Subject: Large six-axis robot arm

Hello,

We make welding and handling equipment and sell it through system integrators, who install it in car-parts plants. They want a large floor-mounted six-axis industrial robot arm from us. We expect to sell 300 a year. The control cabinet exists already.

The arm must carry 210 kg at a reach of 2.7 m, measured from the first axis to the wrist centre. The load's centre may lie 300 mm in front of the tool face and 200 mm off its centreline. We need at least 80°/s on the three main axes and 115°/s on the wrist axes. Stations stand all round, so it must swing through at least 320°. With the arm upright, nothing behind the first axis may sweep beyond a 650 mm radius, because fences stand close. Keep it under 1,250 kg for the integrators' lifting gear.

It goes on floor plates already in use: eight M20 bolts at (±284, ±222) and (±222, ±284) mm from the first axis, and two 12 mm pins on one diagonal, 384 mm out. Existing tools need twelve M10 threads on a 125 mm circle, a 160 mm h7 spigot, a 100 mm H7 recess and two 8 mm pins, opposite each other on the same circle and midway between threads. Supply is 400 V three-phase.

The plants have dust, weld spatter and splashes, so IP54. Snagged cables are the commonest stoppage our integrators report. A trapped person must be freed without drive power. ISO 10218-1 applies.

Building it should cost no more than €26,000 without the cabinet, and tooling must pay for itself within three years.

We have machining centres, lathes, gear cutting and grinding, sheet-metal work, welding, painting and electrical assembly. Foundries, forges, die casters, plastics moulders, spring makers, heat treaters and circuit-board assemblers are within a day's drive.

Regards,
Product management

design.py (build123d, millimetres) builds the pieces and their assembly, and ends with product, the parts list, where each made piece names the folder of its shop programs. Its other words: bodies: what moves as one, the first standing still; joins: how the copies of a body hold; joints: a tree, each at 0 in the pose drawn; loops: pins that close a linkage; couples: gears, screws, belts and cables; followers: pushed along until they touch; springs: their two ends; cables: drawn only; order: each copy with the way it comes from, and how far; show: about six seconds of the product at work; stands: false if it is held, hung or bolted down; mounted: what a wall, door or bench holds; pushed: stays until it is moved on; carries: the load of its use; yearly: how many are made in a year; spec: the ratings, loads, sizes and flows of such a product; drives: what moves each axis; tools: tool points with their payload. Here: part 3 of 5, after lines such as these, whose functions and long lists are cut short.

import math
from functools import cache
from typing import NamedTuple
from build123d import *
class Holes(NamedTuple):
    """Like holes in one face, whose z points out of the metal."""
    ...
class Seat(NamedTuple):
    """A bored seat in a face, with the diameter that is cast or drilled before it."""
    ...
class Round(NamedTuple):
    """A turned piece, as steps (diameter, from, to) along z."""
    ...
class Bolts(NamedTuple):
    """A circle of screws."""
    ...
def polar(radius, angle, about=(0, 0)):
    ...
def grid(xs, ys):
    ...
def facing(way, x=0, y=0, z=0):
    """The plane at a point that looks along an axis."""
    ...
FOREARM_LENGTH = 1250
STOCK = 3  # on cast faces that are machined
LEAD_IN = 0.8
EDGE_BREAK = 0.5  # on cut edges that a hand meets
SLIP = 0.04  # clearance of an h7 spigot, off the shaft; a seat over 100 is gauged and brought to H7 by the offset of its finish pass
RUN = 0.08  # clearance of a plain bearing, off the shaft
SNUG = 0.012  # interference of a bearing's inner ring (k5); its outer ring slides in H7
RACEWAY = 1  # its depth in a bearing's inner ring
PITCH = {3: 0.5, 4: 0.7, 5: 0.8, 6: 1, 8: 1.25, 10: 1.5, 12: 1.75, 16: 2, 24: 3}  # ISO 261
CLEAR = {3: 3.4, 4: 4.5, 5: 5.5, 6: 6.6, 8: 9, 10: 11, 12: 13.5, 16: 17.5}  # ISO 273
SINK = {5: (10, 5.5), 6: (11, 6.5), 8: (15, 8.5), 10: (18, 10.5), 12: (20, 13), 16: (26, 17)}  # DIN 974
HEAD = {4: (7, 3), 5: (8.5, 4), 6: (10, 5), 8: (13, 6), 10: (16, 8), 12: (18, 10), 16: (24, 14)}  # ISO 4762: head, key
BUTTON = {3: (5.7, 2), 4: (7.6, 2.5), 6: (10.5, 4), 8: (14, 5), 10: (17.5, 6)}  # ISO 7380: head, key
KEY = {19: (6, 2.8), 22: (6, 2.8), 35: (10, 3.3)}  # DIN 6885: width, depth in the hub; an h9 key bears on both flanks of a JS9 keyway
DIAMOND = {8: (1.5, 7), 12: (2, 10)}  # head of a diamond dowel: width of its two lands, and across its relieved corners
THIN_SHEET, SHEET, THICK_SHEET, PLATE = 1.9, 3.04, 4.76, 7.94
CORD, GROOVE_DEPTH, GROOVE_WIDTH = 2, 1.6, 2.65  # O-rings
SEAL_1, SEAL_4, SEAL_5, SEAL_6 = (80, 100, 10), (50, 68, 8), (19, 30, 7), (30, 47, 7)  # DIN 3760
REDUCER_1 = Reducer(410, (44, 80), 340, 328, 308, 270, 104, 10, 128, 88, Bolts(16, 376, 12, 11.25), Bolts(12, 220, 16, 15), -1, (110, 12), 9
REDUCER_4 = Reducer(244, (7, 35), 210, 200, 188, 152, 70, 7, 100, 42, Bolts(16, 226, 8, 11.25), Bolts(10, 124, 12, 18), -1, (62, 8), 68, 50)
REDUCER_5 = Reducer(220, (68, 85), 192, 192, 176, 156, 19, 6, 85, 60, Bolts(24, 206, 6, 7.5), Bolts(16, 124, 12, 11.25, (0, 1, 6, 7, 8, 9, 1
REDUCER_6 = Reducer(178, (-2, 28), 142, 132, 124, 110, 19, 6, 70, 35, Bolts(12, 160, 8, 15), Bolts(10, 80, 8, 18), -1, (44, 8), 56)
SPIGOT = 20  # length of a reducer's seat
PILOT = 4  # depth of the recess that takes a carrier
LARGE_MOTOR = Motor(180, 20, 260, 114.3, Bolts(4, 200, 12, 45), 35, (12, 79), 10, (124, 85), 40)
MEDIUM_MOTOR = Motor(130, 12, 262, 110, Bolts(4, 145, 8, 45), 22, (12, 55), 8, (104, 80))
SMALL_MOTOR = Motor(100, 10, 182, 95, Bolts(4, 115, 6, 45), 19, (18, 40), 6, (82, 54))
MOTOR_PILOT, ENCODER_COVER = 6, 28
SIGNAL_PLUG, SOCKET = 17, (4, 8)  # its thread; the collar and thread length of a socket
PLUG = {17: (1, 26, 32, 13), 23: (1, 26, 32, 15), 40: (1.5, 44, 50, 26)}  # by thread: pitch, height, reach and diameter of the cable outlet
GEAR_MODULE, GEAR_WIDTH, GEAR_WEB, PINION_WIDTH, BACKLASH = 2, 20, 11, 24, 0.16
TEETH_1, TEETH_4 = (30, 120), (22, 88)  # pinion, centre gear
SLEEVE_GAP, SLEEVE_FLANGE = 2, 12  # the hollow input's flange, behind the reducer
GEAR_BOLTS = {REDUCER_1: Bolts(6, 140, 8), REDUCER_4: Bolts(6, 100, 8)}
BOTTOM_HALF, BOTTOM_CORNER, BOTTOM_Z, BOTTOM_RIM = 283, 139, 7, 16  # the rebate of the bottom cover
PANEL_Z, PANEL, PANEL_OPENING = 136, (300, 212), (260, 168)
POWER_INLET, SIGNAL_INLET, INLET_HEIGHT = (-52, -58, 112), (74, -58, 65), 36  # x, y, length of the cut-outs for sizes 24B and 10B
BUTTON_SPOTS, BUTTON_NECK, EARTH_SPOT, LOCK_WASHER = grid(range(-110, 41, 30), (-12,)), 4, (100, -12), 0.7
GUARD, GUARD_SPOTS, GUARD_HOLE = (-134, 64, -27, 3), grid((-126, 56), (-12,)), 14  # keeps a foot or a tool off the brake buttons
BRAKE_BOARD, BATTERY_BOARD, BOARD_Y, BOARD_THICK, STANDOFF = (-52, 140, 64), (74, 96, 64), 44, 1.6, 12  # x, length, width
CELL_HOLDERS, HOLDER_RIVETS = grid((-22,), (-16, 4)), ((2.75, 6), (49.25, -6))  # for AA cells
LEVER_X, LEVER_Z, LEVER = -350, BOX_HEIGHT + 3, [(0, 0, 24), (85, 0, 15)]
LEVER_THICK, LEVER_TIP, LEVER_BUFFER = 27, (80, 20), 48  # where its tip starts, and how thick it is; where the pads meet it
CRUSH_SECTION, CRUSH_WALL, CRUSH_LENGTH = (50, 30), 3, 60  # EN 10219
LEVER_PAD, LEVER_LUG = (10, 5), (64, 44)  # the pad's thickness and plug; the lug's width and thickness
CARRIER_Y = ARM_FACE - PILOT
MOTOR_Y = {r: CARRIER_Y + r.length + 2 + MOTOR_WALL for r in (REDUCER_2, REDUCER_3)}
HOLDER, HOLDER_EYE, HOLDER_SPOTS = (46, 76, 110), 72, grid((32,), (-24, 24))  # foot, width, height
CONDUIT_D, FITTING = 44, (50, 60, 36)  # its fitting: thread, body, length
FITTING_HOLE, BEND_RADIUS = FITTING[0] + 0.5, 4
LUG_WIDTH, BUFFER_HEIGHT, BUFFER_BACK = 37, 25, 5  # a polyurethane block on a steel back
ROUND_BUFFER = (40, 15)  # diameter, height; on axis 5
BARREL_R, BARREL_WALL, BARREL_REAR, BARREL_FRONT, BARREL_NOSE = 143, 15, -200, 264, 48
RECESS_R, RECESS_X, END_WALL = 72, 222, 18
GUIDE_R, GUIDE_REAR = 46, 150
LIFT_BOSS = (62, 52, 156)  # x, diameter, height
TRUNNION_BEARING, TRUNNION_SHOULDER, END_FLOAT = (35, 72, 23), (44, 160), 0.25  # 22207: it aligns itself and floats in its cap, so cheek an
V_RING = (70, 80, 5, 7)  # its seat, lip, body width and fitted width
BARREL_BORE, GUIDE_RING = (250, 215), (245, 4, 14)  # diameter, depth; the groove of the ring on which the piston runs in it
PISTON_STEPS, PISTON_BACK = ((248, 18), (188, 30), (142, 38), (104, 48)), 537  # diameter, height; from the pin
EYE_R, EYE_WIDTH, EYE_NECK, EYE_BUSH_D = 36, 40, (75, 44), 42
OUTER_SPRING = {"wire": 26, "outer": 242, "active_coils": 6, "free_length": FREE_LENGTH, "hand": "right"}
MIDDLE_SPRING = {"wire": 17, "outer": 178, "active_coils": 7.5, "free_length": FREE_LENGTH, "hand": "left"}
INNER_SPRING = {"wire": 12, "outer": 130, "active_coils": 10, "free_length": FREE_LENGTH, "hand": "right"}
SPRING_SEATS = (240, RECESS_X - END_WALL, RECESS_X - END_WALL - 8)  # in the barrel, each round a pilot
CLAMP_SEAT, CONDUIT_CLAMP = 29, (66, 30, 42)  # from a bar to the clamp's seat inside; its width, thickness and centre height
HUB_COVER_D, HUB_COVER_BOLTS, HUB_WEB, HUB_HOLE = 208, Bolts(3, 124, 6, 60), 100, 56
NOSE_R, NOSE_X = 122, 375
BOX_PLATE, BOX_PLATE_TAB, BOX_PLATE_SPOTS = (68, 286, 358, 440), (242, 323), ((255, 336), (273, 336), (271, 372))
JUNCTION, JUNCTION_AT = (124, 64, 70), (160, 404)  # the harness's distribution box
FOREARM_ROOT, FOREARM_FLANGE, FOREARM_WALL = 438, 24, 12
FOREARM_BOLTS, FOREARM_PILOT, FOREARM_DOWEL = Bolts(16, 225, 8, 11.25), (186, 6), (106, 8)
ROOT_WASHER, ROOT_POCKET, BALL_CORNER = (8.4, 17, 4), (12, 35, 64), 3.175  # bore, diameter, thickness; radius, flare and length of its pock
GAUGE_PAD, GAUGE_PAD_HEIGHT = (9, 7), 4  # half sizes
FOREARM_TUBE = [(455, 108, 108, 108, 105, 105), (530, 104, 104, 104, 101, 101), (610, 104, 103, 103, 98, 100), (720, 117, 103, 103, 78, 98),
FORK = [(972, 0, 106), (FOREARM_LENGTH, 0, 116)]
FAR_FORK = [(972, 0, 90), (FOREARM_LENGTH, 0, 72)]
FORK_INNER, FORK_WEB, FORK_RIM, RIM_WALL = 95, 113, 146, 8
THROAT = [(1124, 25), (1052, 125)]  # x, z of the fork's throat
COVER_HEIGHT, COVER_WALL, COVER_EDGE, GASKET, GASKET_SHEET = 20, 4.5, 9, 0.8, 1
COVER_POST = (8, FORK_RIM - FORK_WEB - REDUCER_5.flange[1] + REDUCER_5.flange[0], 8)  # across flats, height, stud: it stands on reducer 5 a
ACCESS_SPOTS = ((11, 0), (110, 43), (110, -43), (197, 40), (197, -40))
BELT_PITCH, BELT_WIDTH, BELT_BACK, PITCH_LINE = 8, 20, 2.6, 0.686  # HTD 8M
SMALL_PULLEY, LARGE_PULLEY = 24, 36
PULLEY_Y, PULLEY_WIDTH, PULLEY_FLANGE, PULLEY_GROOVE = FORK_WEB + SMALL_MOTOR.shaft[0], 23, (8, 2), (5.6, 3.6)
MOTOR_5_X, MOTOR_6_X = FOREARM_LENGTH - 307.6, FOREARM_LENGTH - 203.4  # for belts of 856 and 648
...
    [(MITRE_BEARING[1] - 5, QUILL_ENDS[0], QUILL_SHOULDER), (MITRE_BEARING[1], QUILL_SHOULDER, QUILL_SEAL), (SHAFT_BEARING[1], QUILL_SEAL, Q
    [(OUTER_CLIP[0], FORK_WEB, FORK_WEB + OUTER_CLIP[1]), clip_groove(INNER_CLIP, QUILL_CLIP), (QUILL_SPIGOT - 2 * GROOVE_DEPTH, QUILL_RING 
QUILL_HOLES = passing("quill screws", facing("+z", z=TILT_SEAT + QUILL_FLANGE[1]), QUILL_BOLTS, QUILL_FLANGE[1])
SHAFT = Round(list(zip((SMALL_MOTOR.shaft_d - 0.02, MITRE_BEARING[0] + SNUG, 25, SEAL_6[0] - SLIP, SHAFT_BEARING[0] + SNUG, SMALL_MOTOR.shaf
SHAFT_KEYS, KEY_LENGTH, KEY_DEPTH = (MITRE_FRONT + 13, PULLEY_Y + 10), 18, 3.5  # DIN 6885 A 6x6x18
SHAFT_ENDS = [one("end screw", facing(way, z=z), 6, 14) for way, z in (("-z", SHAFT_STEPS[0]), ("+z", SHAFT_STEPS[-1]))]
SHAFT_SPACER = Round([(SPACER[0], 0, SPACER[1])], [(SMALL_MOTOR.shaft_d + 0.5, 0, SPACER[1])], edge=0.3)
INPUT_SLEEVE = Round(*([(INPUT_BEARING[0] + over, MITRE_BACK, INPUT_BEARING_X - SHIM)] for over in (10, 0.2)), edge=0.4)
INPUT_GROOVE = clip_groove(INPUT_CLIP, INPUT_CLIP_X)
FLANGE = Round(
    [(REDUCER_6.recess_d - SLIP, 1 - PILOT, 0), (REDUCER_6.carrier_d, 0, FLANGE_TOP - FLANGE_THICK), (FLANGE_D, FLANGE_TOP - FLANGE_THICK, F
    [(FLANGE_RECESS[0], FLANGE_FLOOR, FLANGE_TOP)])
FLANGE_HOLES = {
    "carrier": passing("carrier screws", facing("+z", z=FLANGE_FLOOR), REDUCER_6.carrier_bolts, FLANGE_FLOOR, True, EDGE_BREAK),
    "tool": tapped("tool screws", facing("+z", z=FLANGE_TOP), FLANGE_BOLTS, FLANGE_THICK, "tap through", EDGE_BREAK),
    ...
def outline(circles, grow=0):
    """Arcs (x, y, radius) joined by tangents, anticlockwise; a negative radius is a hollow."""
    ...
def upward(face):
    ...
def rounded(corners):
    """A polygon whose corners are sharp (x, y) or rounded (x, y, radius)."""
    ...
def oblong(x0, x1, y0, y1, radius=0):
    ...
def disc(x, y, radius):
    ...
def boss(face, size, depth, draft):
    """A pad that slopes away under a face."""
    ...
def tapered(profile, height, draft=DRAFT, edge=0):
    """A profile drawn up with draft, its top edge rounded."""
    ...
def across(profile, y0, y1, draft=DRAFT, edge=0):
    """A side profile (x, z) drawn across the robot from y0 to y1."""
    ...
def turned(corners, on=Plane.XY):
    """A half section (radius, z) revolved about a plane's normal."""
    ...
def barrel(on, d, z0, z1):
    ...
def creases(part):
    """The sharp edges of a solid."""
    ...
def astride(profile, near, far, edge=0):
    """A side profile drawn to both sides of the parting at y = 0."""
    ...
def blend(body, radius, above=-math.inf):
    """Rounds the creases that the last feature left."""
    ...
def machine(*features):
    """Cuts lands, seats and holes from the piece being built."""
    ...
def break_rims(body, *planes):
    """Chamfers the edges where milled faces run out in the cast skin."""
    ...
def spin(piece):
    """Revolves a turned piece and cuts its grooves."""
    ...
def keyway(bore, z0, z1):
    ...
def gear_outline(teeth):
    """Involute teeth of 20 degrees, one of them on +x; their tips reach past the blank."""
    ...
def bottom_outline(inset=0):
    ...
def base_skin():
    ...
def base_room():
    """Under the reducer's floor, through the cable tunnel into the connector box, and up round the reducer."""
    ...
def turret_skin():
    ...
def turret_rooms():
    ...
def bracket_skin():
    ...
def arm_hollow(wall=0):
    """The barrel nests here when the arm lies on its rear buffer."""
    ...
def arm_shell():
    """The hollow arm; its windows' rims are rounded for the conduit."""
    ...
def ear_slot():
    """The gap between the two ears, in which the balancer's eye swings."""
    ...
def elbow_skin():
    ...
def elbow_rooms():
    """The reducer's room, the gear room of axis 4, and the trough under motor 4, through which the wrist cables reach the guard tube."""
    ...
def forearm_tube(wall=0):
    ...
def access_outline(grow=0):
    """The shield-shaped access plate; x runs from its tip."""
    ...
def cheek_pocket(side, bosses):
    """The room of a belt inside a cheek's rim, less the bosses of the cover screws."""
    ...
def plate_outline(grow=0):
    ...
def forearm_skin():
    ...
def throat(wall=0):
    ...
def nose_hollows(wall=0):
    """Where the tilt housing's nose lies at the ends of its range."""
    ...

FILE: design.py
def fork_gap():
    with BuildPart() as gap:
        add(across(throat(), FORK_INNER, -FORK_INNER, 0))
        fillet(gap.edges().filter_by(lambda e: abs(e.center().Y) > 1 and abs(e.center().Z) < THROAT[1][1] - 1 and e.center().X < FOREARM_LENGTH), 8)
        add([hollow & across(oblong(THROAT[1][0] - 8, FOREARM_LENGTH, -THROAT[1][1], THROAT[1][1]), -60, 60, 0) for hollow in nose_hollows()])
        seat = ROUND_BUFFER[0] / 2 + 1
        add([turned([(0, 0), (seat, 0), (seat + 4, -28), (0, -28)], holes.face) for name, holes in FOREARM.items() if "buffer" in name], mode=Mode.SUBTRACT)
        add(barrel(FOREARM["case seat"].face, FOREARM["case seat"].rough, -40, 10))
        add(barrel(FOREARM["bearing seat"].face, FOREARM["bearing seat"].rough, -40, 10))
    return gap.part


def screw_pockets(stock=0):
    """The flutes round the forearm's root; their floors are milled flat from the side, with a round corner."""
    (radius, flare_angle, length), centre = ROOT_POCKET, FOREARM_BOLTS.circle / 2
    with BuildPart() as pocket:
        extrude(Plane.XY.offset(stock) * outline([(centre, 0, radius), (centre + 30, 0, radius + polar(30, flare_angle)[1])]), length - stock)
        fillet(creases(pocket.part), BALL_CORNER)
    return [facing("+x", FOREARM_ROOT + FOREARM_FLANGE).location * Rot(0, 0, math.degrees(math.atan2(y, x))) * pocket.part for x, y in FOREARM_BOLTS.spots]


def belt_rooms():
    return [across(cheek_pocket(side, rim_spots(side)), side * (FORK_WEB + STOCK), side * (FORK_RIM + 10), 0) for side in (-1, 1)]


@cache
def forearm_room():
    half = FOREARM_TUBE[-1][3] - FOREARM_WALL + 3
    with BuildPart() as motors:
        extrude(facing("+x", FORK[0][0] - 10) * rounded([(-FORK_INNER, -half, 10), (FORK_INNER, -half, 56), (FORK_INNER, half, 56), (-FORK_INNER, half, 10)]), 200)
        add([across(throat(FOREARM_WALL), -FORK_RIM, FORK_RIM, 0), *nose_hollows(10)], mode=Mode.SUBTRACT)
    with BuildPart() as room:
        add(forearm_tube(FOREARM_WALL))
        add(across(outline(FORK, 6), -FORK_INNER, -FORK_RIM, 0), mode=Mode.SUBTRACT)
        extrude(FOREARM_CLAMP.face * oblong(-10, 10, -FOREARM_CLAMP.width / 2, FOREARM_CLAMP.width / 2, 6), -20, mode=Mode.SUBTRACT)
        add(motors.part)
        collar = FOREARM["root seat"].rough / 2
        add(turned([(0, 0), (NOSE_R, 0), (NOSE_R, -150), (collar + 8, -150), (collar, -90), (0, -90)], ROOT_FACE), mode=Mode.SUBTRACT)
        add(barrel(ROOT_FACE, 2 * collar, -90, 20))
        extrude(FACET.offset(-30) * access_outline(-18), 40)
        for side, x, hand_hole in zip((-1, 1), (MOTOR_5_X, MOTOR_6_X), HAND_HOLES):
            for (dx, dz, corner), way in ((MOTOR_WINDOW, side), (hand_hole, -side)):
                add(across(oblong(x - dx, x + dx, -dz, dz, corner), way * 40, way * (FORK_WEB + STOCK + 1), 0))
    return room.part


@cache
def tilt_skin():
    with BuildPart() as skin:
        add(astride(disc(0, 0, DRUM_R), -DRUM_HALF, DRUM_HALF, 5))
        add(barrel(facing("+x"), 2 * TILT_NOSE_R, 0, TILT_NOSE_X + STOCK))
        add(boss(TILT["gauge 6"].face, GAUGE_PAD, GAUGE_PAD_HEIGHT + 2, 15))
    return skin.part


@cache
def tilt_rooms():
    nose, bearing = TILT["nose seat"].rough / 2, TILT["bearing seat"].rough / 2
    wall = TILT["bearing seat"].face.origin.X
    with BuildPart() as gears:
        add(turned([(0, -34), (42, -34, 6), (42, -8, 6), (DRUM_R - 26, -8, 10), (DRUM_R - 26, 36, 10), (0, 36)], facing("+y")))
        split(bisect_by=facing("+x", INPUT_BEARING_X - 8), keep=Keep.BOTTOM)
        add(turned([(0, 0), (bearing, 0), (bearing, wall), (41, wall, 2), (41, wall + 16), (nose, wall + 32, 6), (nose, TILT_NOSE_X + 20), (0, TILT_NOSE_X + 20)], facing("+x")))
        add([barrel(QUILL_FACE, TILT["quill seat"].rough, -40, 10), barrel(CARRIER_5_FACE, TILT["cap seat"].rough, -20, PILOT)])
        add(QUILL_FACE.offset(STOCK).location * tapered(disc(0, 0, QUILL_FLANGE[0] / 2 + 4), 50))
    return gears.part, TILT["carrier seat"].face.location * tapered(disc(0, 0, REDUCER_5.body_d / 2 + 2.5), 50, -2)


@cache
def barrel_skin():
    x, d, height = LIFT_BOSS
    end = TRUNNION_SHOULDER[1] + TRUNNION_BEARING[2] + STOCK
    with BuildPart() as skin:
        add(turned([(0, BARREL_REAR - STOCK), (BARREL_R, BARREL_REAR - STOCK), (BARREL_R, BARREL_FRONT - 4, BARREL_NOSE), (0, BARREL_FRONT + 6)], facing("+x").rotated((-90, 0, 0))))
        add(turned([(0, 100), (d / 2 + 8, 100), (d / 2, height, 4), (0, height)], facing("+z", x)))
        blend(skin, 6)
        add([turned([(0, 120), (46, 120), (38.5, 146), (37.5, 160), (25, 162), (23, end), (0, end)], facing(way)) for way in ("-y", "+y")])
    return skin.part

def barrel_room():
    mouth, bore, rod, run_out = BARREL["bore"].rough / 2, BARREL_R - BARREL_WALL, BARREL["bush seat"].rough / 2, BARREL_REAR + BARREL_BORE[1]
    (outer, middle, inner), pilots = SPRING_SEATS, [d / 2 - 1 for d, _ in PISTON_STEPS[1:]]
    section = [(0, BARREL_REAR - 20), (mouth, BARREL_REAR - 20), (mouth, run_out - 10), (bore, run_out + 2), (bore, 170, 40), (bore - 2, outer, 4),
               (pilots[0], outer, 2), (pilots[0] - 1, middle, 3), (pilots[1], middle, 2), (pilots[1] - 1, inner, 3), (pilots[2], inner, 2), (GUIDE_R, GUIDE_REAR, 5),
               (rod, GUIDE_REAR), (rod, RECESS_X), (RECESS_R - 2, RECESS_X, 10), (RECESS_R + 3, BARREL_FRONT + 20), (0, BARREL_FRONT + 20)]
    return turned(section, facing("+x"))


@cache
def cover_casting(side):
    with BuildPart() as casting:
        add(Pos(0, 0, -STOCK) * tapered(outline(FORK if side < 0 else FAR_FORK), COVER_HEIGHT + STOCK, 3, COVER_EDGE))
        add(Pos(0, 0, -STOCK) * tapered(outline(FORK if side < 0 else FAR_FORK, -RIM_WALL), COVER_HEIGHT + STOCK - COVER_WALL, 3, 4), mode=Mode.SUBTRACT)
        add([facing("-z", x, y, COVER_HEIGHT - 3).location * tapered(disc(0, 0, 7.2), COVER_HEIGHT + STOCK - 3, 2) for x, y in cover_spots(side)])
    return casting.part


def cover_holes(side):
    return Holes("cover screws", facing("+z", z=COVER_HEIGHT), cover_spots(side), CLEAR[5], COVER_HEIGHT, "clear", (SINK[5][0], 4.5), EDGE_BREAK)


# ---------------------------------------------------------------- Made pieces
def make_base():
    with BuildPart() as base:
        add(base_skin())
        add(base_room(), mode=Mode.SUBTRACT)
        extrude(BASE["bottom"].face * bottom_outline(), BOTTOM_Z + STOCK, mode=Mode.SUBTRACT)
        machine(*BASE.values())
        break_rims(base, BASE["pins"].face, BASE["lever"].face)
    return base.part


def make_turret():
    with BuildPart() as turret:
        add(turret_skin())
        add(turret_rooms(), mode=Mode.SUBTRACT)
        machine(*TURRET.values())
        break_rims(turret, TURRET_UNDER, TURRET_TOP, CHEEK_FACE)
    return turret.part


def make_balancer_bracket():
    with BuildPart() as bracket:
        add(bracket_skin())
        machine(*BRACKET.values())
        break_rims(bracket, BRACKET_FACE)
    return bracket.part


def make_lower_arm():
    with BuildPart() as arm:
        add(arm_shell())
        add([ear_slot(), arm_hollow()], mode=Mode.SUBTRACT)
        machine(*ARM.values())
    return arm.part


def make_elbow_housing():
    with BuildPart() as housing:
        add(elbow_skin())
        for room in elbow_rooms():
            add(room, mode=Mode.SUBTRACT)
        machine(*ELBOW.values())
        break_rims(housing, NOSE_FACE)
    return housing.part


def make_forearm():  # A356, heat-treated to T6 at the foundry
    with BuildPart() as forearm:
        add(forearm_skin())
        for room in (fork_gap(), *belt_rooms(), forearm_room(), screw_pockets()):
            add(room, mode=Mode.SUBTRACT)
        for name in ("near", "far"):
            split(bisect_by=FOREARM[f"{name} cover"].face, keep=Keep.BOTTOM)
            extrude(FOREARM[f"{name} plate"].face * plate_outline(2), STOCK + 1, mode=Mode.SUBTRACT)
        machine(*FOREARM.values())
        break_rims(forearm, ROOT_FACE, FOREARM["near cover"].face, FOREARM["far cover"].face)
    return forearm.part


def make_tilt_housing():
    with BuildPart() as housing:
        add(tilt_skin())
        add(tilt_rooms(), mode=Mode.SUBTRACT)
        machine(*TILT.values())
        add(barrel(facing("+x"), *INPUT_GROOVE), mode=Mode.SUBTRACT)
    return housing.part


def make_balancer_barrel():
    (d, _, width), (shoulder_d, shoulder) = TRUNNION_BEARING, TRUNNION_SHOULDER
    end, r, collar = shoulder + width, (d + SNUG) / 2, V_RING_Y + V_RING[2]
    waste = [(0, end), (r - LEAD_IN, end), (r, end - LEAD_IN), (r, shoulder), (shoulder_d / 2, shoulder), (shoulder_d / 2, collar), (V_RING[0] / 2, collar), (V_RING[0] / 2, V_RING_Y), (42, V_RING_Y), (42, end + 10), (0, end + 10)]
    with BuildPart() as can:
        add(barrel_skin())
        add(barrel_room(), mode=Mode.SUBTRACT)
        add([turned(waste, facing(way)) for way in ("-y", "+y")], mode=Mode.SUBTRACT)
        machine(*BARREL.values())
    return can.part


def make_wrist_cover(side=-1):
    with BuildPart() as cover:
        add(cover_casting(side))
        split(bisect_by=Plane.XY)
        machine(cover_holes(side))
    return cover.part


def make_far_wrist_cover():
    return make_wrist_cover(1)


def make_turned(piece, *holes):
    with BuildPart() as part:
        spin(piece)
        machine(*holes)
    return part.part


def make_guard_tube_1():
    return make_turned(TUBE_1)


def make_guard_tube_4():
    return make_turned(TUBE_4)


def make_trunnion_cap():
    return make_turned(CAP, CAP_HOLES, CAP_NIPPLE, *CAP_GREASE_WAY)


def make_balancer_lid():
    return make_turned(LID, LID_HOLES, LID_JACK)


def make_piston():
    return make_turned(PISTON, PISTON_THREAD, PISTON_VENTS)


def make_rod():
    return make_turned(ROD, *ROD_LANDS)


def make_eye_bush():
    return make_turned(EYE_BUSH)


def make_balancer_pin():
    return make_turned(PIN, PIN_HOLES, PIN_PULLER, *PIN_GREASE_WAY)


def make_forearm_adapter():
    return make_turned(ADAPTER, *ADAPTER_HOLES.values())


def make_quill():
    return make_turned(QUILL, QUILL_HOLES)


def make_shaft_spacer():
    return make_turned(SHAFT_SPACER)


def make_input_sleeve():
    return make_turned(INPUT_SLEEVE)


def make_tool_flange():
    return make_turned(FLANGE, *FLANGE_HOLES.values())


def make_mitre_shaft():
    with BuildPart() as shaft:
        spin(SHAFT)
        machine(*SHAFT_ENDS)
        with BuildSketch(Plane.YZ.offset(SMALL_MOTOR.shaft_d / 2 - KEY_DEPTH)):
            with Locations(*grid((0,), SHAFT_KEYS)):
                SlotOverall(KEY_LENGTH, KEY[19][0], rotation=90)
        extrude(amount=KEY_DEPTH, mode=Mode.SUBTRACT)
    return shaft.part


def eye_outline():
    length, width = EYE_NECK
    return [(0, 0, EYE_R), (3 - length, width / 2 - 3, 3), (3 - length, 3 - width / 2, 3)]


def make_rod_eye():
    with BuildPart() as eye:
        extrude(Plane.XZ * outline(eye_outline()), EYE_WIDTH / 2, both=True)
        machine(*EYE.values())
    return eye.part


def make_stop_lever():
    with BuildPart() as lever:
        extrude(outline(LEVER), LEVER_THICK)
        machine(*STOP_LEVER.values())
    return lever.part


def make_lever_pin():
    return make_turned(LEVER_PIN)


def crush_outline(inset=0):
    x, y = (size / 2 - inset for size in CRUSH_SECTION)
    return oblong(-x, x, -y, y, 2 * CRUSH_WALL - inset)


def make_crush_tube():
    with BuildPart() as tube:
        extrude(crush_outline() - crush_outline(CRUSH_WALL), CRUSH_LENGTH)
        machine(*CRUSH_HOLES.values())
    return tube.part


def make_pinion(motor, teeth):
    blank = pinion_blank(motor, teeth)
    length = blank.outside[-1][2]
    with BuildPart() as pinion:
        spin(blank)
        extrude(gear_outline(teeth), length, mode=Mode.INTERSECT)
        keyway(motor.shaft_d, 0, length)
    return pinion.part


def make_pinion_1():
    return make_pinion(LARGE_MOTOR, TEETH_1[0])


def make_pinion_4():
    return make_pinion(MEDIUM_MOTOR, TEETH_4[0])


def make_centre_gear(reducer, teeth):
    with BuildPart() as gear:
        spin(gear_blank(reducer, teeth))
        machine(gear_holes(reducer))
        extrude(gear_outline(teeth), GEAR_WIDTH, mode=Mode.INTERSECT)
    return gear.part


def make_centre_gear_1():
    return make_centre_gear(REDUCER_1, TEETH_1[1])


def make_centre_gear_4():
    return make_centre_gear(REDUCER_4, TEETH_4[1])


def make_pulley(teeth):
    width, depth = PULLEY_GROOVE
    with BuildPart() as pulley:
        spin(pulley_blank(teeth))
        with BuildSketch(Plane.XY.offset(PULLEY_FLANGE[1])):
            with PolarLocations(pulley_d(teeth) / 2, teeth):
                SlotOverall(2 * depth, width)
        extrude(amount=PULLEY_WIDTH, mode=Mode.SUBTRACT)
        keyway(SMALL_MOTOR.shaft_d, 0, PULLEY_WIDTH)
    return pulley.part


def make_small_pulley():
    return make_pulley(SMALL_PULLEY)


def make_large_pulley():
    return make_pulley(LARGE_PULLEY)


def pierced(profile, *patterns):
    """A flat blank with holes (spots, diameter)."""
    with BuildSketch(mode=Mode.PRIVATE) as sketch:
        add(profile)
        for spots, d in patterns:
            with Locations(*spots):
                Circle(d / 2, mode=Mode.SUBTRACT)
    return upward(sketch.face())


def make_flat(profile, thickness, *patterns):
    with BuildPart() as flat:
        extrude(pierced(profile, *patterns), thickness)
    return flat.part


def make_hub_cover():
    return make_flat(disc(0, 0, HUB_COVER_D / 2), THIN_SHEET, (HUB_COVER_BOLTS.spots, CLEAR[6]))


def make_access_plate():
    return make_flat(access_outline(), THIN_SHEET, (ACCESS_SPOTS, CLEAR[4]))


def make_access_gasket():
    return make_flat(access_outline(-0.5) - access_outline(-18), GASKET_SHEET, (ACCESS_SPOTS, CLEAR[4]))


def make_pulley_rim():
    return make_flat(disc(0, 0, pulley_blank(SMALL_PULLEY).outside[0][0] / 2), SHEET, ([(0, 0)], CLEAR[6]))


def make_mitre_washer():
    return make_flat(disc(0, 0, 14), SHEET, ([(0, 0)], CLEAR[6]))


def make_pinion_washer_1():
    return make_flat(disc(0, 0, 24), THICK_SHEET, ([(0, 0)], CLEAR[LARGE_MOTOR.end_screw]))


def make_pinion_washer_4():
    return make_flat(disc(0, 0, 16), THICK_SHEET, ([(0, 0)], CLEAR[MEDIUM_MOTOR.end_screw]))


def make_cover_gasket(side=-1):
    return make_flat(outline(FORK if side < 0 else FAR_FORK, -0.5) - cheek_pocket(side, cover_spots(side)), GASKET_SHEET, (cover_spots(side), CLEAR[5]))


def make_far_cover_gasket():
    return make_cover_gasket(1)


JUNCTION_SPOTS = grid((-JUNCTION[0] / 2 - 20, JUNCTION[0] / 2 + 9), (-26, 26))
JUNCTION_HOLES = Holes("box screws", facing("-z", *JUNCTION_AT), JUNCTION_SPOTS, 5, PLATE, "tap through")
PLATE_SEAT = Seat("motor pilot", facing("-z"), SMALL_MOTOR.pilot_d, PLATE + 1, SMALL_MOTOR.pilot_d - 2)
PLATE_HOLES = tapped("motor screws", facing("-z"), SMALL_MOTOR.bolts, PLATE, "tap through")


def box_plate_blank():
    (x0, x1, z0, z1), (x, z) = BOX_PLATE, BOX_PLATE_TAB
    return pierced(rounded([(*corner, 6) for corner in ((x0, z0), (x, z0), (x, z), (x1, z), (x1, z1), (x0, z1))]), (BOX_PLATE_SPOTS, CLEAR[8]))


def make_box_plate():
    with BuildPart() as plate:
        extrude(box_plate_blank(), PLATE)
        machine(JUNCTION_HOLES)
    return plate.part


def motor_plate_blank():
    with BuildSketch(mode=Mode.PRIVATE) as sketch:
        add(plate_outline())
        Circle(PLATE_SEAT.rough / 2, mode=Mode.SUBTRACT)
        with Locations(*PLATE_SPOTS):
            SlotCenterToCenter(PLATE_SLOT, CLEAR[6], mode=Mode.SUBTRACT)
    return upward(sketch.face())


def make_motor_plate():
    with BuildPart() as plate:
        extrude(motor_plate_blank(), PLATE)
        machine(PLATE_SEAT, PLATE_HOLES)
    return plate.part


def shifted(spots, x, y):
    return tuple((u + x, v + y) for u, v in spots)


STANDOFF_SPOTS = tuple(spot for board in (BRAKE_BOARD, BATTERY_BOARD) for spot in shifted(board_spots(board), board[0], BOARD_Y))
PLATE_FRONT = facing("+z", z=THICK_SHEET)
INLET_HOLES = Holes("inlet screws", PLATE_FRONT, tuple(spot for inlet in (POWER_INLET, SIGNAL_INLET) for spot in shifted(inlet_spots(inlet), *inlet[:2])), 4, THICK_SHEET, "tap through")
PANEL_HOLES = (
    INLET_HOLES,
    INLET_HOLES._replace(name="guard screws", spots=GUARD_SPOTS),
    Holes("standoffs", PLATE_FRONT, STANDOFF_SPOTS, 4.2, THICK_SHEET, "clear"),
    Holes("studs", PLATE_FRONT, (EARTH_SPOT, *BASE_CLAMP_SPOTS), 6, THICK_SHEET, "clear"),
)
GUARD_HOLES = Holes("guard screws", facing("+z", z=PLATE), GUARD_SPOTS, CLEAR[4], PLATE, "clear")


def connector_plate_blank():
    with BuildSketch(mode=Mode.PRIVATE) as sketch:
        RectangleRounded(*PANEL, 8)
        for x, y, length in (POWER_INLET, SIGNAL_INLET):
            with Locations((x, y)):
                RectangleRounded(length, INLET_HEIGHT, 2, mode=Mode.SUBTRACT)
    return pierced(sketch.face(), (PANEL_SPOTS, CLEAR[6]), (BUTTON_SPOTS, 7.2))


def make_connector_plate():
    with BuildPart() as plate:
        extrude(connector_plate_blank(), THICK_SHEET)
        machine(*PANEL_HOLES)
    return plate.part


def button_guard_blank():
    return pierced(oblong(*GUARD, 6), (BUTTON_SPOTS, GUARD_HOLE))


def make_button_guard():
    with BuildPart() as guard:
        extrude(button_guard_blank(), PLATE)
        machine(GUARD_HOLES)
    return guard.part


def make_panel_gasket():
    frame, opening = (oblong(-x / 2, x / 2, -y / 2, y / 2, 8) for x, y in (PANEL, PANEL_OPENING))
    return make_flat(frame - opening, GASKET_SHEET, (PANEL_SPOTS, CLEAR[6]))


def make_bottom_cover():
    """It closes the room of the slack loop, and stays on for all service."""
    return make_flat(bottom_outline(1), THIN_SHEET, (BASE["bottom"].spots, CLEAR[4]))


def make_bottom_gasket():
    return make_flat(bottom_outline(1) - bottom_outline(BOTTOM_RIM), GASKET_SHEET, (BASE["bottom"].spots, CLEAR[4]))


def make_conduit_holder():
    foot, width, height = HOLDER
    with BuildPart() as holder:
        extrude(Plane.XZ * rounded([(0, 0, BEND_RADIUS + SHEET), (foot, 0), (foot, SHEET), (SHEET, SHEET, BEND_RADIUS), (SHEET, height), (0, height)]), width / 2, both=True)
        with Locations(*HOLDER_SPOTS):
            Hole(CLEAR[6] / 2)
        with Locations(facing("+x", z=HOLDER_EYE)):
            Hole(FITTING_HOLE / 2)
    return holder.part


def make_board(board, *patterns):
    _, length, width = board
    return make_flat(oblong(-length / 2, length / 2, -width / 2, width / 2), BOARD_THICK, (board_spots(board), 3.2), *patterns)


def make_brake_board():
    return make_board(BRAKE_BOARD)


def make_battery_board():
    return make_board(BATTERY_BOARD, *((shifted(HOLDER_RIVETS, *spot), 2.65) for spot in CELL_HOLDERS))


# ---------------------------------------------------------------- Bought pieces
def ring(bore, d, z0, z1):
    with BuildPart() as part:
        revolve(Plane.XZ * oblong(bore / 2, d / 2, z0, z1), Axis.Z)
    return part.part


def hexagon(across_flats):
    return rounded([polar(across_flats / math.sqrt(3), a) for a in range(0, 360, 60)])


def shank(d, length):
    return [(0, -length), (d / 2 - 0.5, -length), (d / 2, 0.5 - length), (d / 2, 0)]


def make_screw(d, length):
    head, key = HEAD[d]
    with BuildPart() as screw:
        add(turned([*shank(d, length), (head / 2, 0), (head / 2, 0.9 * d), (0.44 * head, d), (0, d)]))
        extrude(Plane.XY.offset(0.45 * d) * hexagon(key), d, mode=Mode.SUBTRACT)
    return screw.part


def make_button_screw(d, length):
    head, key = BUTTON[d]
    with BuildPart() as screw:
        add(turned([*shank(d, length), (head / 2, 0), (head / 2, 0.1 * d), (0.4 * head, 0.38 * d), (0.22 * head, 0.55 * d), (0, 0.55 * d)]))
        extrude(Plane.XY.offset(0.22 * d) * hexagon(key), d, mode=Mode.SUBTRACT)
    return screw.part


def make_grease_plug():
    with BuildPart() as plug:
        add(turned([*shank(10, 13), (0, 0)]))
        extrude(hexagon(14), 6)
    return plug.part


def make_breather():
    """The sintered filter in its head isn't drawn."""
    with BuildPart() as breather:
        add(make_grease_plug())
        Hole(2)
    return breather.part


def make_nut(d, across_flats, height):
    return make_flat(hexagon(across_flats), height, ([(0, 0)], d))


def make_dowel(d):
    return make_turned(Round([(d, 0, 2 * d)], edge=d / 10))


def make_diamond_dowel(d):
    """It clocks a piece that a pilot centres. Its shank is pressed in; its head bears on two lands, and is relieved along x, toward the pilot."""
    land, waist = (size / 2 for size in DIAMOND[d])
    half = [(land, -d), (land, -d / 2 + 0.5), (waist, 0), (land, d / 2 - 0.5), (land, d)]
    with BuildPart() as dowel:
        spin(Round([(d, 0, d), (d - SLIP, d, 2 * d)], edge=d / 10))
        with BuildSketch(Plane.XY.offset(d)):
            Circle(0.6 * d)
            Polygon(*half, *((-x, -y) for x, y in half), align=None, mode=Mode.SUBTRACT)
        extrude(amount=d, mode=Mode.SUBTRACT)
    return dowel.part


def make_o_ring(seat_d):
    with BuildPart() as o_ring:
        Torus(seat_d / 2 - GROOVE_DEPTH + CORD / 2, CORD / 2)
    return o_ring.part


def make_lip_seal(bore, d, width):
    """The lip is drawn free; the shaft spreads it."""
    r, outer, overlap = bore / 2, d / 2, 0.5 + bore / 250
    with BuildPart() as seal:
        add(turned([(outer, 0), (outer, width), (r + 1, width), (r - overlap, 0.3 * width), (r + 1, 1), (r + 2.5, 1), (r + 2.5, width - 2), (outer - 1.5, width - 2), (outer - 1.5, 0)]))
    return seal.part


def make_inner_ring(bore, d, width):
    shoulder = bore + 0.32 * (d - bore)
    with BuildPart() as inner:
        add(ring(bore, shoulder, 0, width))
        add(ring(shoulder - 2 * RACEWAY, d, width / 4, 3 * width / 4), mode=Mode.SUBTRACT)
    return inner.part


def make_outer_ring(bore, d, width):
    """The balls or rollers are drawn with it, as a band that runs in the inner ring's raceway."""
    shoulder = bore + 0.32 * (d - bore) + 0.1
    with BuildPart() as outer:
        add([ring(d - 0.32 * (d - bore), d, 0, width), ring(shoulder, d - 1, 0.3, width - 0.3), ring(shoulder - 2 * RACEWAY, d - 2, width / 4 + 0.05, 3 * width / 4 - 0.05)])
    return outer.part


def make_circlip(bore, d, thickness):
    return make_flat(disc(0, 0, d / 2) - oblong(0, d, -3, 3), thickness, ([(0, 0)], bore))


def make_spring(spring):
    return ring(spring["outer"] - 2 * spring["wire"], spring["outer"], 0, spring["fitted_length"])


def make_outer_spring():
    return make_spring(OUTER_SPRING)


def make_middle_spring():
    return make_spring(MIDDLE_SPRING)


def make_inner_spring():
    return make_spring(INNER_SPRING)


def make_buffer():
    d, height = ROUND_BUFFER
    with BuildPart() as buffer:
        add(turned([*shank(8, 10), (d / 2, 0), (d / 2, height, 2), (0, height)]))
    return buffer.part


def make_buffer_block(radii, width):
    half, sunk = (radii[1] - radii[0]) / 2, (SINK[6][0], BUFFER_HEIGHT - BUFFER_BACK)
    with BuildPart() as block:
        add(tapered(oblong(-half, half, -width / 2, width / 2, 4), BUFFER_HEIGHT, 0, 2))
        machine(Holes("screws", facing("+z", z=BUFFER_HEIGHT), buffer_spots(width), CLEAR[6], BUFFER_HEIGHT, "clear", sunk))
    return block.part


def make_lever_pad():
    """A thin bonded facing, which bears 50 MPa, on a steel back whose plug is pressed into the crush tube."""
    with BuildPart() as pad:
        add(tapered(crush_outline(), LEVER_PAD[0], 0, 1))
        add(Rot(180, 0, 0) * tapered(crush_outline(CRUSH_WALL - 0.02), LEVER_PAD[1], 0, 1))
    return pad.part


def make_drain_plug():
    with BuildPart() as plug:
        add(turned([*shank(10, 8), (0, 0)]))
        extrude(hexagon(5), -4, mode=Mode.SUBTRACT)
    return plug.part


def make_grease_nipple():
    with BuildPart() as nipple:
        add(turned([*shank(6, 5.5), (2.2, 0), (2.2, 6), (3.25, 7.5), (2, 9.5), (0, 9.5)]))
        extrude(hexagon(7), 3)
    return nipple.part


def make_v_ring():
    """It is drawn free: the trunnion stretches it, and the cap presses its lip back."""
    bore, lip, body, width = V_RING[0] / 2 - 1, V_RING[1] / 2, *V_RING[2:]
    with BuildPart() as seal:
        add(turned([(bore, 0), (lip - 2, 0), (lip, body - 1.5), (bore + 2, body - 1.5), (lip + 0.8, width - 0.6), (lip, width + 0.4), (bore, body)]))
    return seal.part

def make_end_cap():
    d, width = END_CAP
    return make_turned(Round([(d + 0.3, 0, width)], [(d - 4, 0, width - 2)], edge=0.5))


def make_clamp_post():
    with BuildPart() as post:
        extrude(hexagon(10), CLAMP_POST)
        machine(*POST_ENDS)
    return post.part


POST_ENDS = [one("post", facing(way, z=z), 6, 14) for way, z in (("-z", 0), ("+z", CLAMP_POST))]
POST_TOP = one("cover screw", facing("+z", z=COVER_POST[1]), 5, 10.5)


def make_cover_post():
    across_flats, height, stud = COVER_POST
    with BuildPart() as post:
        add(turned([*shank(POST_TOP.d, stud), (0, 0)]))
        extrude(hexagon(across_flats), height)
        machine(POST_TOP)
    return post.part


def make_base_cable_clamp():
    """Its two halves, their screws and their rubber inserts are drawn as one."""
    ways = [([(inlet[0] + x, inlet[1])], d) for (inlet, x), (d, *_) in zip(POLES, BUNDLE_1)]
    return make_flat(oblong(*BASE_CLAMP, 5), CLAMP_THICK, (BASE_CLAMP_SPOTS, CLEAR[6]), *ways)


def make_blanking_plug():
    with BuildPart() as plug:
        add(turned([*shank(CLEAR[8] + 0.2, 8), (6.5, 0), (6.5, 1.5, 1), (0, 1.5)]))
    return plug.part


def make_cable_clamp(clamp):
    """Its two halves and their rubber inserts are drawn as one."""
    with BuildPart() as block:
        extrude(pierced(oblong(-CLAMP_THICK / 2, CLAMP_THICK / 2, -clamp.width / 2, clamp.width / 2, 3), (clamp_holes(clamp).spots, CLEAR[6])), clamp.height)
        add([barrel(facing("+x", 0, y, z), d, -CLAMP_THICK, CLAMP_THICK) for d, y, z in clamp.ways], mode=Mode.SUBTRACT)
    return block.part


def make_entry_clamp(size, spots, seat_d, bundle):
    """It shuts the bore at a guard tube's mouth and ends the length that twists. Its slices, their screws and rubber inserts are drawn as one."""
    with BuildPart() as clamp:
        extrude(pierced(oblong(-size[0], size[0], -size[1], size[1], 10), (spots, CLEAR[6])), ENTRY_FLANGE)
        add(turned([*shank(seat_d - 0.4, ENTRY_SPIGOT), (0, 0)]))
        for d, x, y in bundle:
            with Locations((x, y)):
                Hole(d / 2)
    return clamp.part


def make_key():
    with BuildPart() as key:
        with BuildSketch(Plane.YZ):
            SlotOverall(KEY_LENGTH - 0.1, KEY[19][0] - 0.02, rotation=90)
        extrude(amount=KEY[19][0])
    return key.part


def shaft_end(d, z0, z1, screw):
    """Adds the keyed end of a bought shaft, with its tapped centre."""
    width, depth = KEY[d]
    add(turned([(0, z0), (d / 2 - 0.01, z0), (d / 2 - 0.01, z1 - LEAD_IN), (d / 2 - LEAD_IN, z1), (0, z1)]))
    extrude(Plane.YZ * outline([(0, z, width / 2 - 0.02) for z in (z0 + width / 2 + 2, z1 - width / 2 - 2)]), d / 2 + depth - 0.3)
    machine(end_hole(z1, screw))


def end_hole(z, screw):
    return one("end screw", facing("+z", z=z), screw, 2.2 * screw)


def o_ring_groove(d, z):
    return [(d / 2, z - GROOVE_WIDTH / 2), (d / 2 - GROOVE_DEPTH, z - GROOVE_WIDTH / 2), (d / 2 - GROOVE_DEPTH, z + GROOVE_WIDTH / 2), (d / 2, z + GROOVE_WIDTH / 2)]


def threads(*patterns):
    return [{"male": False, "d": h.d, "pitch": PITCH[h.d], "from": list(a.position), "to": list(b.position)} for h in patterns for a, b in zip(h.places(), h.places(-h.depth))]


def thread(d, pitch, z0, z1, male=True, at=Location()):
    return {"male": male, "d": d, "pitch": pitch, "from": list((at * Pos(0, 0, z0)).position), "to": list((at * Pos(0, 0, z1)).position)}


# A cycloidal reducer in layers, as shares of its length; lobes, pins and teeth aren't drawn
LAYERS = {"seal": (0.10, 0.17), "bearing": (0.19, 0.33), "disc": (0.36, 0.48), "second disc": (0.49, 0.61), "planet": (0.62, 0.72), "second bearing": (0.75, 0.89), "second seal": (0.91, 0.98), "posts": (0.35, 0.73)}


def layer(r, name):
    return tuple(round(share * r.length, 1) for share in LAYERS[name])


def crank_circle(r):
    return (r.input_d + r.race_d - 6) / 4


def case_holes(r):
    face = facing("+z", z=r.flange[1]) if r.sunk > 0 else facing("-z", z=r.flange[0])
    return passing("case screws", face, r.case_bolts, r.flange[1] - r.flange[0], bool(r.sunk))


def carrier_holes(r):
    if r.sunk > 0:
        return passing("through bolts", facing("+z", z=r.length), r.carrier_bolts, r.length, True)
    return tapped("carrier screws", facing("-z"), r.carrier_bolts, 2 * r.carrier_bolts.d + 1.5)


def post_holes(r):
    return [tapped("cover post", facing("+z", z=r.flange[1]), Bolts(1, r.case_bolts.circle, 5), COVER_POST[2] + 2)] if r is REDUCER_5 else []


def sleeve_holes(r):
    return tapped("gear screws", facing("+z", z=r.length + SLEEVE_GAP + SLEEVE_FLANGE), GEAR_BOLTS[r], SLEEVE_FLANGE, "tap through")


def drain(r):
    """The part that has the drain plug, the plug's thread and the way behind it. The sealed reducer of axis 5 has its inlet there too."""
    if r in MOTOR_Y:
        part, plug, depth = "carrier", one("drain plug", facing("-z"), 10, 10), layer(r, "posts")[0]
    elif r is REDUCER_5:
        part, plug, depth = "carrier", tapped("drain plugs", facing("+z", z=r.length), Bolts(2, 116, 10, 25), 10), r.length - layer(r, "posts")[1]
    else:
        rim = radial(facing("+z", z=layer(r, "bearing")[0] if r.flange[0] <= r.nose else r.flange[0] + 9), {REDUCER_1: 135, REDUCER_4: 180, REDUCER_6: 0}[r], r.flange_d / 2)
        part, plug, depth = "case", one("drain plug", rim, 10, 10), (r.flange_d - r.race_d) / 2
    return part, plug, plug._replace(d=5, depth=depth, kind="clear")


def drain_holes(r, part):
    return drain(r)[1:] if drain(r)[0] == part else ()


def carrier_posts(r, play=0):
    with BuildSketch(mode=Mode.PRIVATE) as posts:
        for start in (55, 235):
            SlotArc(Edge.make_circle(r.carrier_bolts.circle / 2, start_angle=start, end_angle=start + 70), 0.16 * r.carrier_d + 2 * play)
    return posts.sketch


def make_reducer_case(r):
    (f0, f1), body, rim = r.flange, (r.body_d - SLIP) / 2, r.flange_d / 2
    front = [(body - LEAD_IN, r.nose), (body, r.nose + LEAD_IN), *(o_ring_groove(2 * body, r.groove) if r.groove < f0 else []), (body, f0)] if f0 > r.nose else []
    tail = [(body, f1), *o_ring_groove(2 * body, r.groove), (body, f1 + SPIGOT - LEAD_IN), (body - LEAD_IN, f1 + SPIGOT), (r.tail_d / 2, f1 + SPIGOT), (r.tail_d / 2, r.length)] if f1 < r.length else []
    with BuildPart() as case:
        add(turned([(r.race_d / 2, min(r.nose, f0)), *front, (rim, f0, 1), (rim, f1, 1), *tail, (r.race_d / 2, r.length)]))
        machine(case_holes(r), *post_holes(r), *drain_holes(r, "case"))
    return case.part


def make_reducer_carrier(r):
    low, high = layer(r, "posts")
    with BuildPart() as carrier:
        spin(Round([(r.carrier_d - SLIP, 0, low)], [(r.recess_d, 0, PILOT), *([(r.tube_d, PILOT, low)] if r.tube_d else [])] if r.recess_d else []))
        extrude(Plane.XY.offset(low) * carrier_posts(r), high - low, dir=(0, 0, 1))
        add(ring(r.input_d + RUN, r.carrier_d - SLIP, high, r.length))
        add([barrel(facing("+z", s * crank_circle(r)), 0.1 * r.carrier_d, 0.24 * r.length, 0.84 * r.length) for s in (-1, 1)], mode=Mode.SUBTRACT)
        machine(carrier_holes(r), dowelled(facing("-z"), r.dowel), *drain_holes(r, "carrier"))
        if r is REDUCER_5:
            machine(Seat("input seal", facing("+z", z=r.length), SEAL_5[1], SEAL_5[2] + 1, 0))
        if r is REDUCER_6:
            machine(Seat("needle bearing", facing("+z", z=r.length), *NEEDLE_BEARING[1:], 0))
    return carrier.part


def make_reducer_input(r):
    teeth, neck, collar = layer(r, "planet")[0], layer(r, "posts")[1] - 0.1, r.length + 0.1
    sun = [(r.input_d + 6, teeth, neck), (r.input_d, neck, collar)]
    with BuildPart() as shaft:
        if r.tube_d:
            start, top = layer(r, "disc")[0], r.length + SLEEVE_GAP + SLEEVE_FLANGE
            journal = [(r.input_d, start, teeth), *sun, (r.input_d + 10, collar, top - SLEEVE_FLANGE)]
            spin(Round([*journal, (GEAR_BOLTS[r].circle + 24, top - SLEEVE_FLANGE, top), (r.input_d - SLIP, top, top + 12)], [(r.tube_d + 4, start, top + 12)]))
            machine(sleeve_holes(r))
        elif r in MOTOR_Y:
            end, bottom = (MOTOR_Y[r] - CARRIER_Y - z - gap for z, gap in zip(LARGE_MOTOR.shaft, (0, 1)))
            spin(Round([(r.input_d, INPUT_TIP[r], end)], [(CLEAR[LARGE_MOTOR.end_screw], INPUT_TIP[r], bottom), (LARGE_MOTOR.shaft_d, bottom, end)]))
            keyway(LARGE_MOTOR.shaft_d, bottom, end)
        elif r is REDUCER_5:
            spin(Round([*sun, (SPACER[0], collar, PULLEY_Y - CARRIER_5_Y)], edge=0.2))
            shaft_end(r.input_d, PULLEY_Y - CARRIER_5_Y, INPUT_5_END, 6)
        else:
            shoulder, end = CARRIER_6_X - INPUT_BEARING_X - INPUT_BEARING[2], CARRIER_6_X - MITRE_BACK - 2
            spin(Round([(r.input_d, teeth, r.length + SLEEVE_GAP), (INPUT_BEARING[0] + 7, r.length + SLEEVE_GAP, shoulder), (INPUT_BEARING[0] + SNUG, shoulder, end)]))
            shaft_end(r.input_d, end, INPUT_6_END, 6)
    return shaft.part


INPUT_5_END, INPUT_6_END = PULLEY_Y + PULLEY_WIDTH - 1 - CARRIER_5_Y, CARRIER_6_X - MITRE_FRONT - 1
INPUT_TIP = {r: y - CARRIER_Y - LARGE_MOTOR.shaft[1] - 7 for r, y in MOTOR_Y.items()}
ECCENTRIC = 1.5


def make_main_bearing(r):
    low, high = layer(r, "bearing")
    inner, outer = (r.carrier_d - SLIP) / 2, r.race_d / 2
    with BuildPart() as bearing:
        add(ring(2 * inner, 2 * outer, 0, high - low))
        add([ring(1.4 * inner + 0.6 * outer, 0.6 * inner + 1.4 * outer, z - 1.5, z + 1.5) for z in (0, high - low)], mode=Mode.SUBTRACT)
    return bearing.part


def make_main_seal(r):
    low, high = layer(r, "seal")
    return make_lip_seal(r.carrier_d - SLIP, r.race_d, high - low)


def make_cycloid_disc(r):
    low, high = layer(r, "disc")
    bores = (grid((-crank_circle(r), crank_circle(r)), (0,)), 0.17 * r.carrier_d), ([(0, 0)], r.input_d + 4 * ECCENTRIC)
    return make_flat(disc(0, 0, r.race_d / 2 - ECCENTRIC - 0.5) - carrier_posts(r, ECCENTRIC + 0.5), high - low, *bores)


def make_crank(r):
    with BuildPart() as crank:
        add(barrel(Plane.XY, 0.1 * r.carrier_d, 0.24 * r.length, 0.84 * r.length))
        add([barrel(facing("+z", s * ECCENTRIC), 0.17 * r.carrier_d, *layer(r, name)) for s, name in ((1, "disc"), (-1, "second disc"))])
        add(barrel(Plane.XY, 2 * crank_circle(r) - r.input_d - (1 if r in (*MOTOR_Y, REDUCER_6) else 7), *layer(r, "planet")))
    return crank.part


def motor_sockets(m):
    """Where the power and the signal plug screw on; their cables leave along x."""
    if m is SMALL_MOTOR:
        return [facing("-z", 0, y, -m.length).location for y in (-21, 21)]
    return [Plane((0, m.cap[0] / 2 + 4 - step, z - m.length), (1, 0, 0), (0, 1, 0)).location for step, z in ((0, 58), (m.step, ENCODER_COVER / 2 if m.step else 18))]


def make_motor_stator(m):
    (cap_d, cap), half = m.cap, m.square / 2
    back, cover = cap - m.length, ENCODER_COVER * bool(m.step) - m.length
    with BuildPart() as stator:
        extrude(oblong(-half, half, -half, half) & disc(0, 0, m.bolts.circle / 2 + 1.25 * m.bolts.d), -m.flange)
        waist = m.bolts.circle / 2 - m.bolts.d
        extrude(oblong(-half, half, -half, half) & Rot(0, 0, 45) * oblong(-waist, waist, -waist, waist), back)
        add(turned([(0, cover), (cap_d / 2, cover, 5), (cap_d / 2, back), (0, back)]))
        if m.step:
            add(facing("-z", z=cover).location * tapered(disc(0, 0, cap_d / 2 - m.step), ENCODER_COVER, 0, 3))
        add(turned([(0, 0), ((m.pilot_d - SLIP) / 2, 0), *(o_ring_groove(m.pilot_d - SLIP, MOTOR_PILOT / 2) if m is not SMALL_MOTOR else []), ((m.pilot_d - SLIP) / 2, MOTOR_PILOT, 0.5), (0, MOTOR_PILOT)]))
        for at, d in zip(motor_sockets(m), (m.plug, SIGNAL_PLUG)):
            add([barrel(Plane(at), d + 9, -SOCKET[0] - (4 if m is not SMALL_MOTOR else 0), 0), barrel(Plane(at), d, 0, SOCKET[1])])
        neck = m.shaft_d / 2 + 4 + RUN / 2
        room = [(0, 5 - m.length), (32, 5 - m.length), (32, 30 - m.length), (cap_d / 2 - 5, 30 - m.length), (cap_d / 2 - 5, back), (neck, back), (neck, back + 14), (0.28 * m.square, back + 14), (0.28 * m.square, -22), (neck, -22), (neck, MOTOR_PILOT), (0, MOTOR_PILOT)]
        add(turned(room), mode=Mode.SUBTRACT)
        machine(passing("screws", facing("-z", z=-m.flange), m.bolts, m.flange))
    return stator.part


def make_motor_rotor(m):
    back, neck = m.cap[1] - m.length, m.shaft_d + 8
    with BuildPart() as rotor:
        spin(Round([(10, 9 - m.length, 28 - m.length), (neck, 28 - m.length, back + 14.3), (0.56 * m.square - 2, back + 14.3, -22.3), (neck, -22.3, m.shaft[0])], edge=0.3))
        shaft_end(m.shaft_d, *m.shaft, m.end_screw)
    return rotor.part


def make_motor_brake(m):
    return ring(m.shaft_d + 9, m.cap[0] - 10, 30 - m.length, m.cap[1] - m.length)


def make_encoder(m):
    return make_turned(Round([(56, 5 - m.length, 26 - m.length)], [(10.4, 8 - m.length, 26 - m.length)]))


def make_plug(d):
    """A keyed, angled motor connector with its coupling nut."""
    _, height, reach, outlet = PLUG[d]
    with BuildPart() as plug:
        add(turned([(d / 2, 0), (d / 2 + 3, 0), (d / 2 + 3, 10), (d / 2 + 1, 10), (d / 2 + 1, height, 4), (0, height), (0, SOCKET[1] + 0.6), (d / 2, SOCKET[1] + 0.6)]))
        add(barrel(facing("+x", z=height - outlet / 2 - 0.5), outlet, 0, reach))
    return plug.part


def make_mitre_gear(hand=1):
    """The cones' apex is the origin; each tooth tapers toward it on a spiral, right-handed (1) or left-handed (-1)."""
    pitch = MITRE_MODULE * MITRE_TEETH / 2
    cone = pitch * math.sqrt(2)
    flank = []
    for height in (-1.4, -0.9, -0.45, 0, 0.5, 0.95):
        r = cone + height * MITRE_MODULE
        involute = [math.tan(a) - a for a in (math.radians(20), math.acos(min(cone * math.cos(math.radians(20)) / r, 1)))]
        flank.append((height * MITRE_MODULE / math.sqrt(2), r * ((math.pi * MITRE_MODULE / 2 - BACKLASH) / (2 * cone) + involute[0] - involute[1])))
    heel = [Vector(pitch + h, s * w, pitch - h) for s in (-1, 1) for h, w in flank[::-s]]
    twist = hand * math.degrees(math.tan(math.radians(MITRE_SPIRAL)) * cone / pitch)
    shares = [1 - k / 3 * MITRE_FACE / cone for k in range(4)]
    tooth = Solid.make_loft([Wire.make_polygon([(p * f).rotate(Axis.Z, twist * math.log(f)) for p in heel]) for f in shares])
    root = 1.25 * MITRE_MODULE / math.sqrt(2)
    bore = SMALL_MOTOR.shaft_d / 2
    with BuildPart() as gear:
        add(turned([(bore, MITRE_FRONT), (MITRE_FRONT * (pitch - root) / (pitch + root), MITRE_FRONT), (1.02 * (pitch - root), 1.02 * (pitch + root)), (MITRE_HUB / 2, MITRE_BACK - 9), (MITRE_HUB / 2, MITRE_BACK), (bore, MITRE_BACK)]))
        add([Rot(0, 0, 360 * k / MITRE_TEETH) * tooth for k in range(MITRE_TEETH)])
        keyway(SMALL_MOTOR.shaft_d, 0, MITRE_BACK)
    return gear.part


def make_belt(motor_x):
    """It lies on the tips of both pulleys; its teeth aren't drawn."""
    wheels = [(motor_x, 0, pulley_d(SMALL_PULLEY) / 2), (FOREARM_LENGTH, 0, pulley_d(LARGE_PULLEY) / 2)]
    return make_flat(outline(wheels, BELT_BACK) - outline(wheels), BELT_WIDTH)


def make_inlet(inlet):
    """A heavy-duty bulkhead connector with its keyed insert and locking studs."""
    length = inlet[2]
    with BuildPart() as housing:
        extrude(pierced(oblong(-length / 2 - 15, length / 2 + 15, -22, 22, 4), (inlet_spots(inlet), CLEAR[4])), 4)
        extrude(oblong(-length / 2 - 4, length / 2 + 4, -21.5, 21.5, 5), 28)
        extrude(oblong(1 - length / 2, length / 2 - 1, 1 - INLET_HEIGHT / 2, INLET_HEIGHT / 2 - 1, 3), -16)
        add([barrel(facing("+y", s * length / 4, 0, 16), 7, -28, 28) for s in (-1, 1)])
        extrude(Plane.XY.offset(12) * oblong(-length / 2, length / 2, -17, 17, 3), 20, mode=Mode.SUBTRACT)
    return housing.part


def make_push_button():
    with BuildPart() as button:
        add([barrel(Plane.XY, d, z0, z1) for d, z0, z1 in ((9.5, -14, -BUTTON_NECK), (7, -BUTTON_NECK, 3), (4, 3, 8))])
        extrude(oblong(-3, 3, -0.3, 0.3), -19)
    return button.part


def make_conduit_clamp():
    """Its two halves, their screws and their rubber insert are drawn as one."""
    width, thick, centre = CONDUIT_CLAMP
    with BuildPart() as clamp:
        extrude(Plane.XZ * pierced(outline([(2 - width / 2, 2, 2), (width / 2 - 2, 2, 2), (0, centre, CONDUIT_D / 2 + 6)]), ([(0, centre)], CONDUIT_D)), thick / 2, both=True)
        machine(CONDUIT_CLAMP_HOLES)
    return clamp.part


def make_conduit_fitting():
    d, body, length = FITTING
    return make_turned(Round([(d, -13, 0), (body, 0, length)], [(CONDUIT_D - 2, -13, 6), (CONDUIT_D + 1, 6, length)]))


JUNCTION_GLANDS = grid((-42, -14, 14, 42), (18, 50))


def make_junction_box():
    """The harness's moulded distribution box: the conduit enters at the rear, eight leads leave below; z is away from its plate, y is down."""
    length, height, depth = JUNCTION
    with BuildPart() as box:
        add(tapered(oblong(-length / 2, length / 2, -height / 2, height / 2, 6), depth, 0, 3))
        extrude(pierced(oblong(-length / 2 - 27, length / 2 + 16, -height / 2 - 2, height / 2 + 2, 5), (JUNCTION_SPOTS, CLEAR[5])), 4)
        add(barrel(facing("-x", -length / 2, 0, depth / 2 + 4), CONDUIT_D + 10, 0, 14))
        add([barrel(facing("+y", x, height / 2, z), 20, 0, 10) for x, z in JUNCTION_GLANDS])
    return box.part


# ---------------------------------------------------------------- Assembly: each copy's place and body, in the order in which it is fitted
PLACES, BODIES, JOINS = {}, {"base": []}, []
UP, DOWN, LEFT, RIGHT = (0, 0, 1), (0, 0, -1), (0, 1, 0), (0, -1, 0)
OVER = Rot(180, 0, 0)


def lifted(at, z):
    return at * Pos(0, 0, z)


def point(at, x=0, y=0, z=0):
    return list((at * Pos(x, y, z)).position)


def way(at, x=0, y=0, z=1):
    return list(((at * Pos(x, y, z)).position - at.position).normalized())


def copies(piece, body, *places):
    first = len(PLACES.setdefault(piece, []))
    PLACES[piece] += places
    names = [f"{piece}-{first + k + 1}" for k in range(len(places))]
    BODIES.setdefault(body, []).extend(names)
    return names


def put(names, side=None, travel=60):
    return {"put": names, "from": list(side), "travel": travel} if side else {"put": names}


def fit(piece, body, at, sign=1, travel=60, press=None):
    """One copy that comes along its own z, and may be pressed into or onto another."""
    names = copies(piece, body, at)
    if press:
        JOINS.append([names[0], press, "press"])
    return put(names, way(at, z=sign), travel)


def screws(size, body, places, piece="Screw", beyond=5):
    # Cap screws are of class 12.9. Every screw and both threads of the rod are set with threadlocker, which isn't listed as a join
    return put(copies(f"{piece} {size}", body, *places), way(places[0]), int(size.partition("x")[2]) + beyond)


def on(at, places):
    return [at * place for place in places]


def pinned(host, body, at, holes, travel=25):
    """A pair of dowels is round; one that stands beside a pilot is a diamond."""
    names = copies(f"{'Dowel' if len(holes.spots) > 1 else 'Diamond dowel'} {holes.d}", body, *on(at, holes.places(-holes.d)))
    JOINS.extend([name, host, "press"] for name in names)
    return put(names, way(at * holes.face.location), travel)


def group(name, steps, side, travel):
    return [{"group": name, "steps": steps}, put([f"@{name}"], side, travel)]


def bearing(name, at, inner, outer, sign=1):
    """Both rings; each is given as its body and, if it is tight, the copy that it is pressed onto or into."""
    names = []
    for ring_name, (body, *hosts) in (("inner", inner), ("outer", outer)):
        names += copies(f"{name} {ring_name} ring", body, at)
        JOINS.extend([names[-1], host, "press"] for host in hosts)
    return put(names, way(at, z=sign), 90)
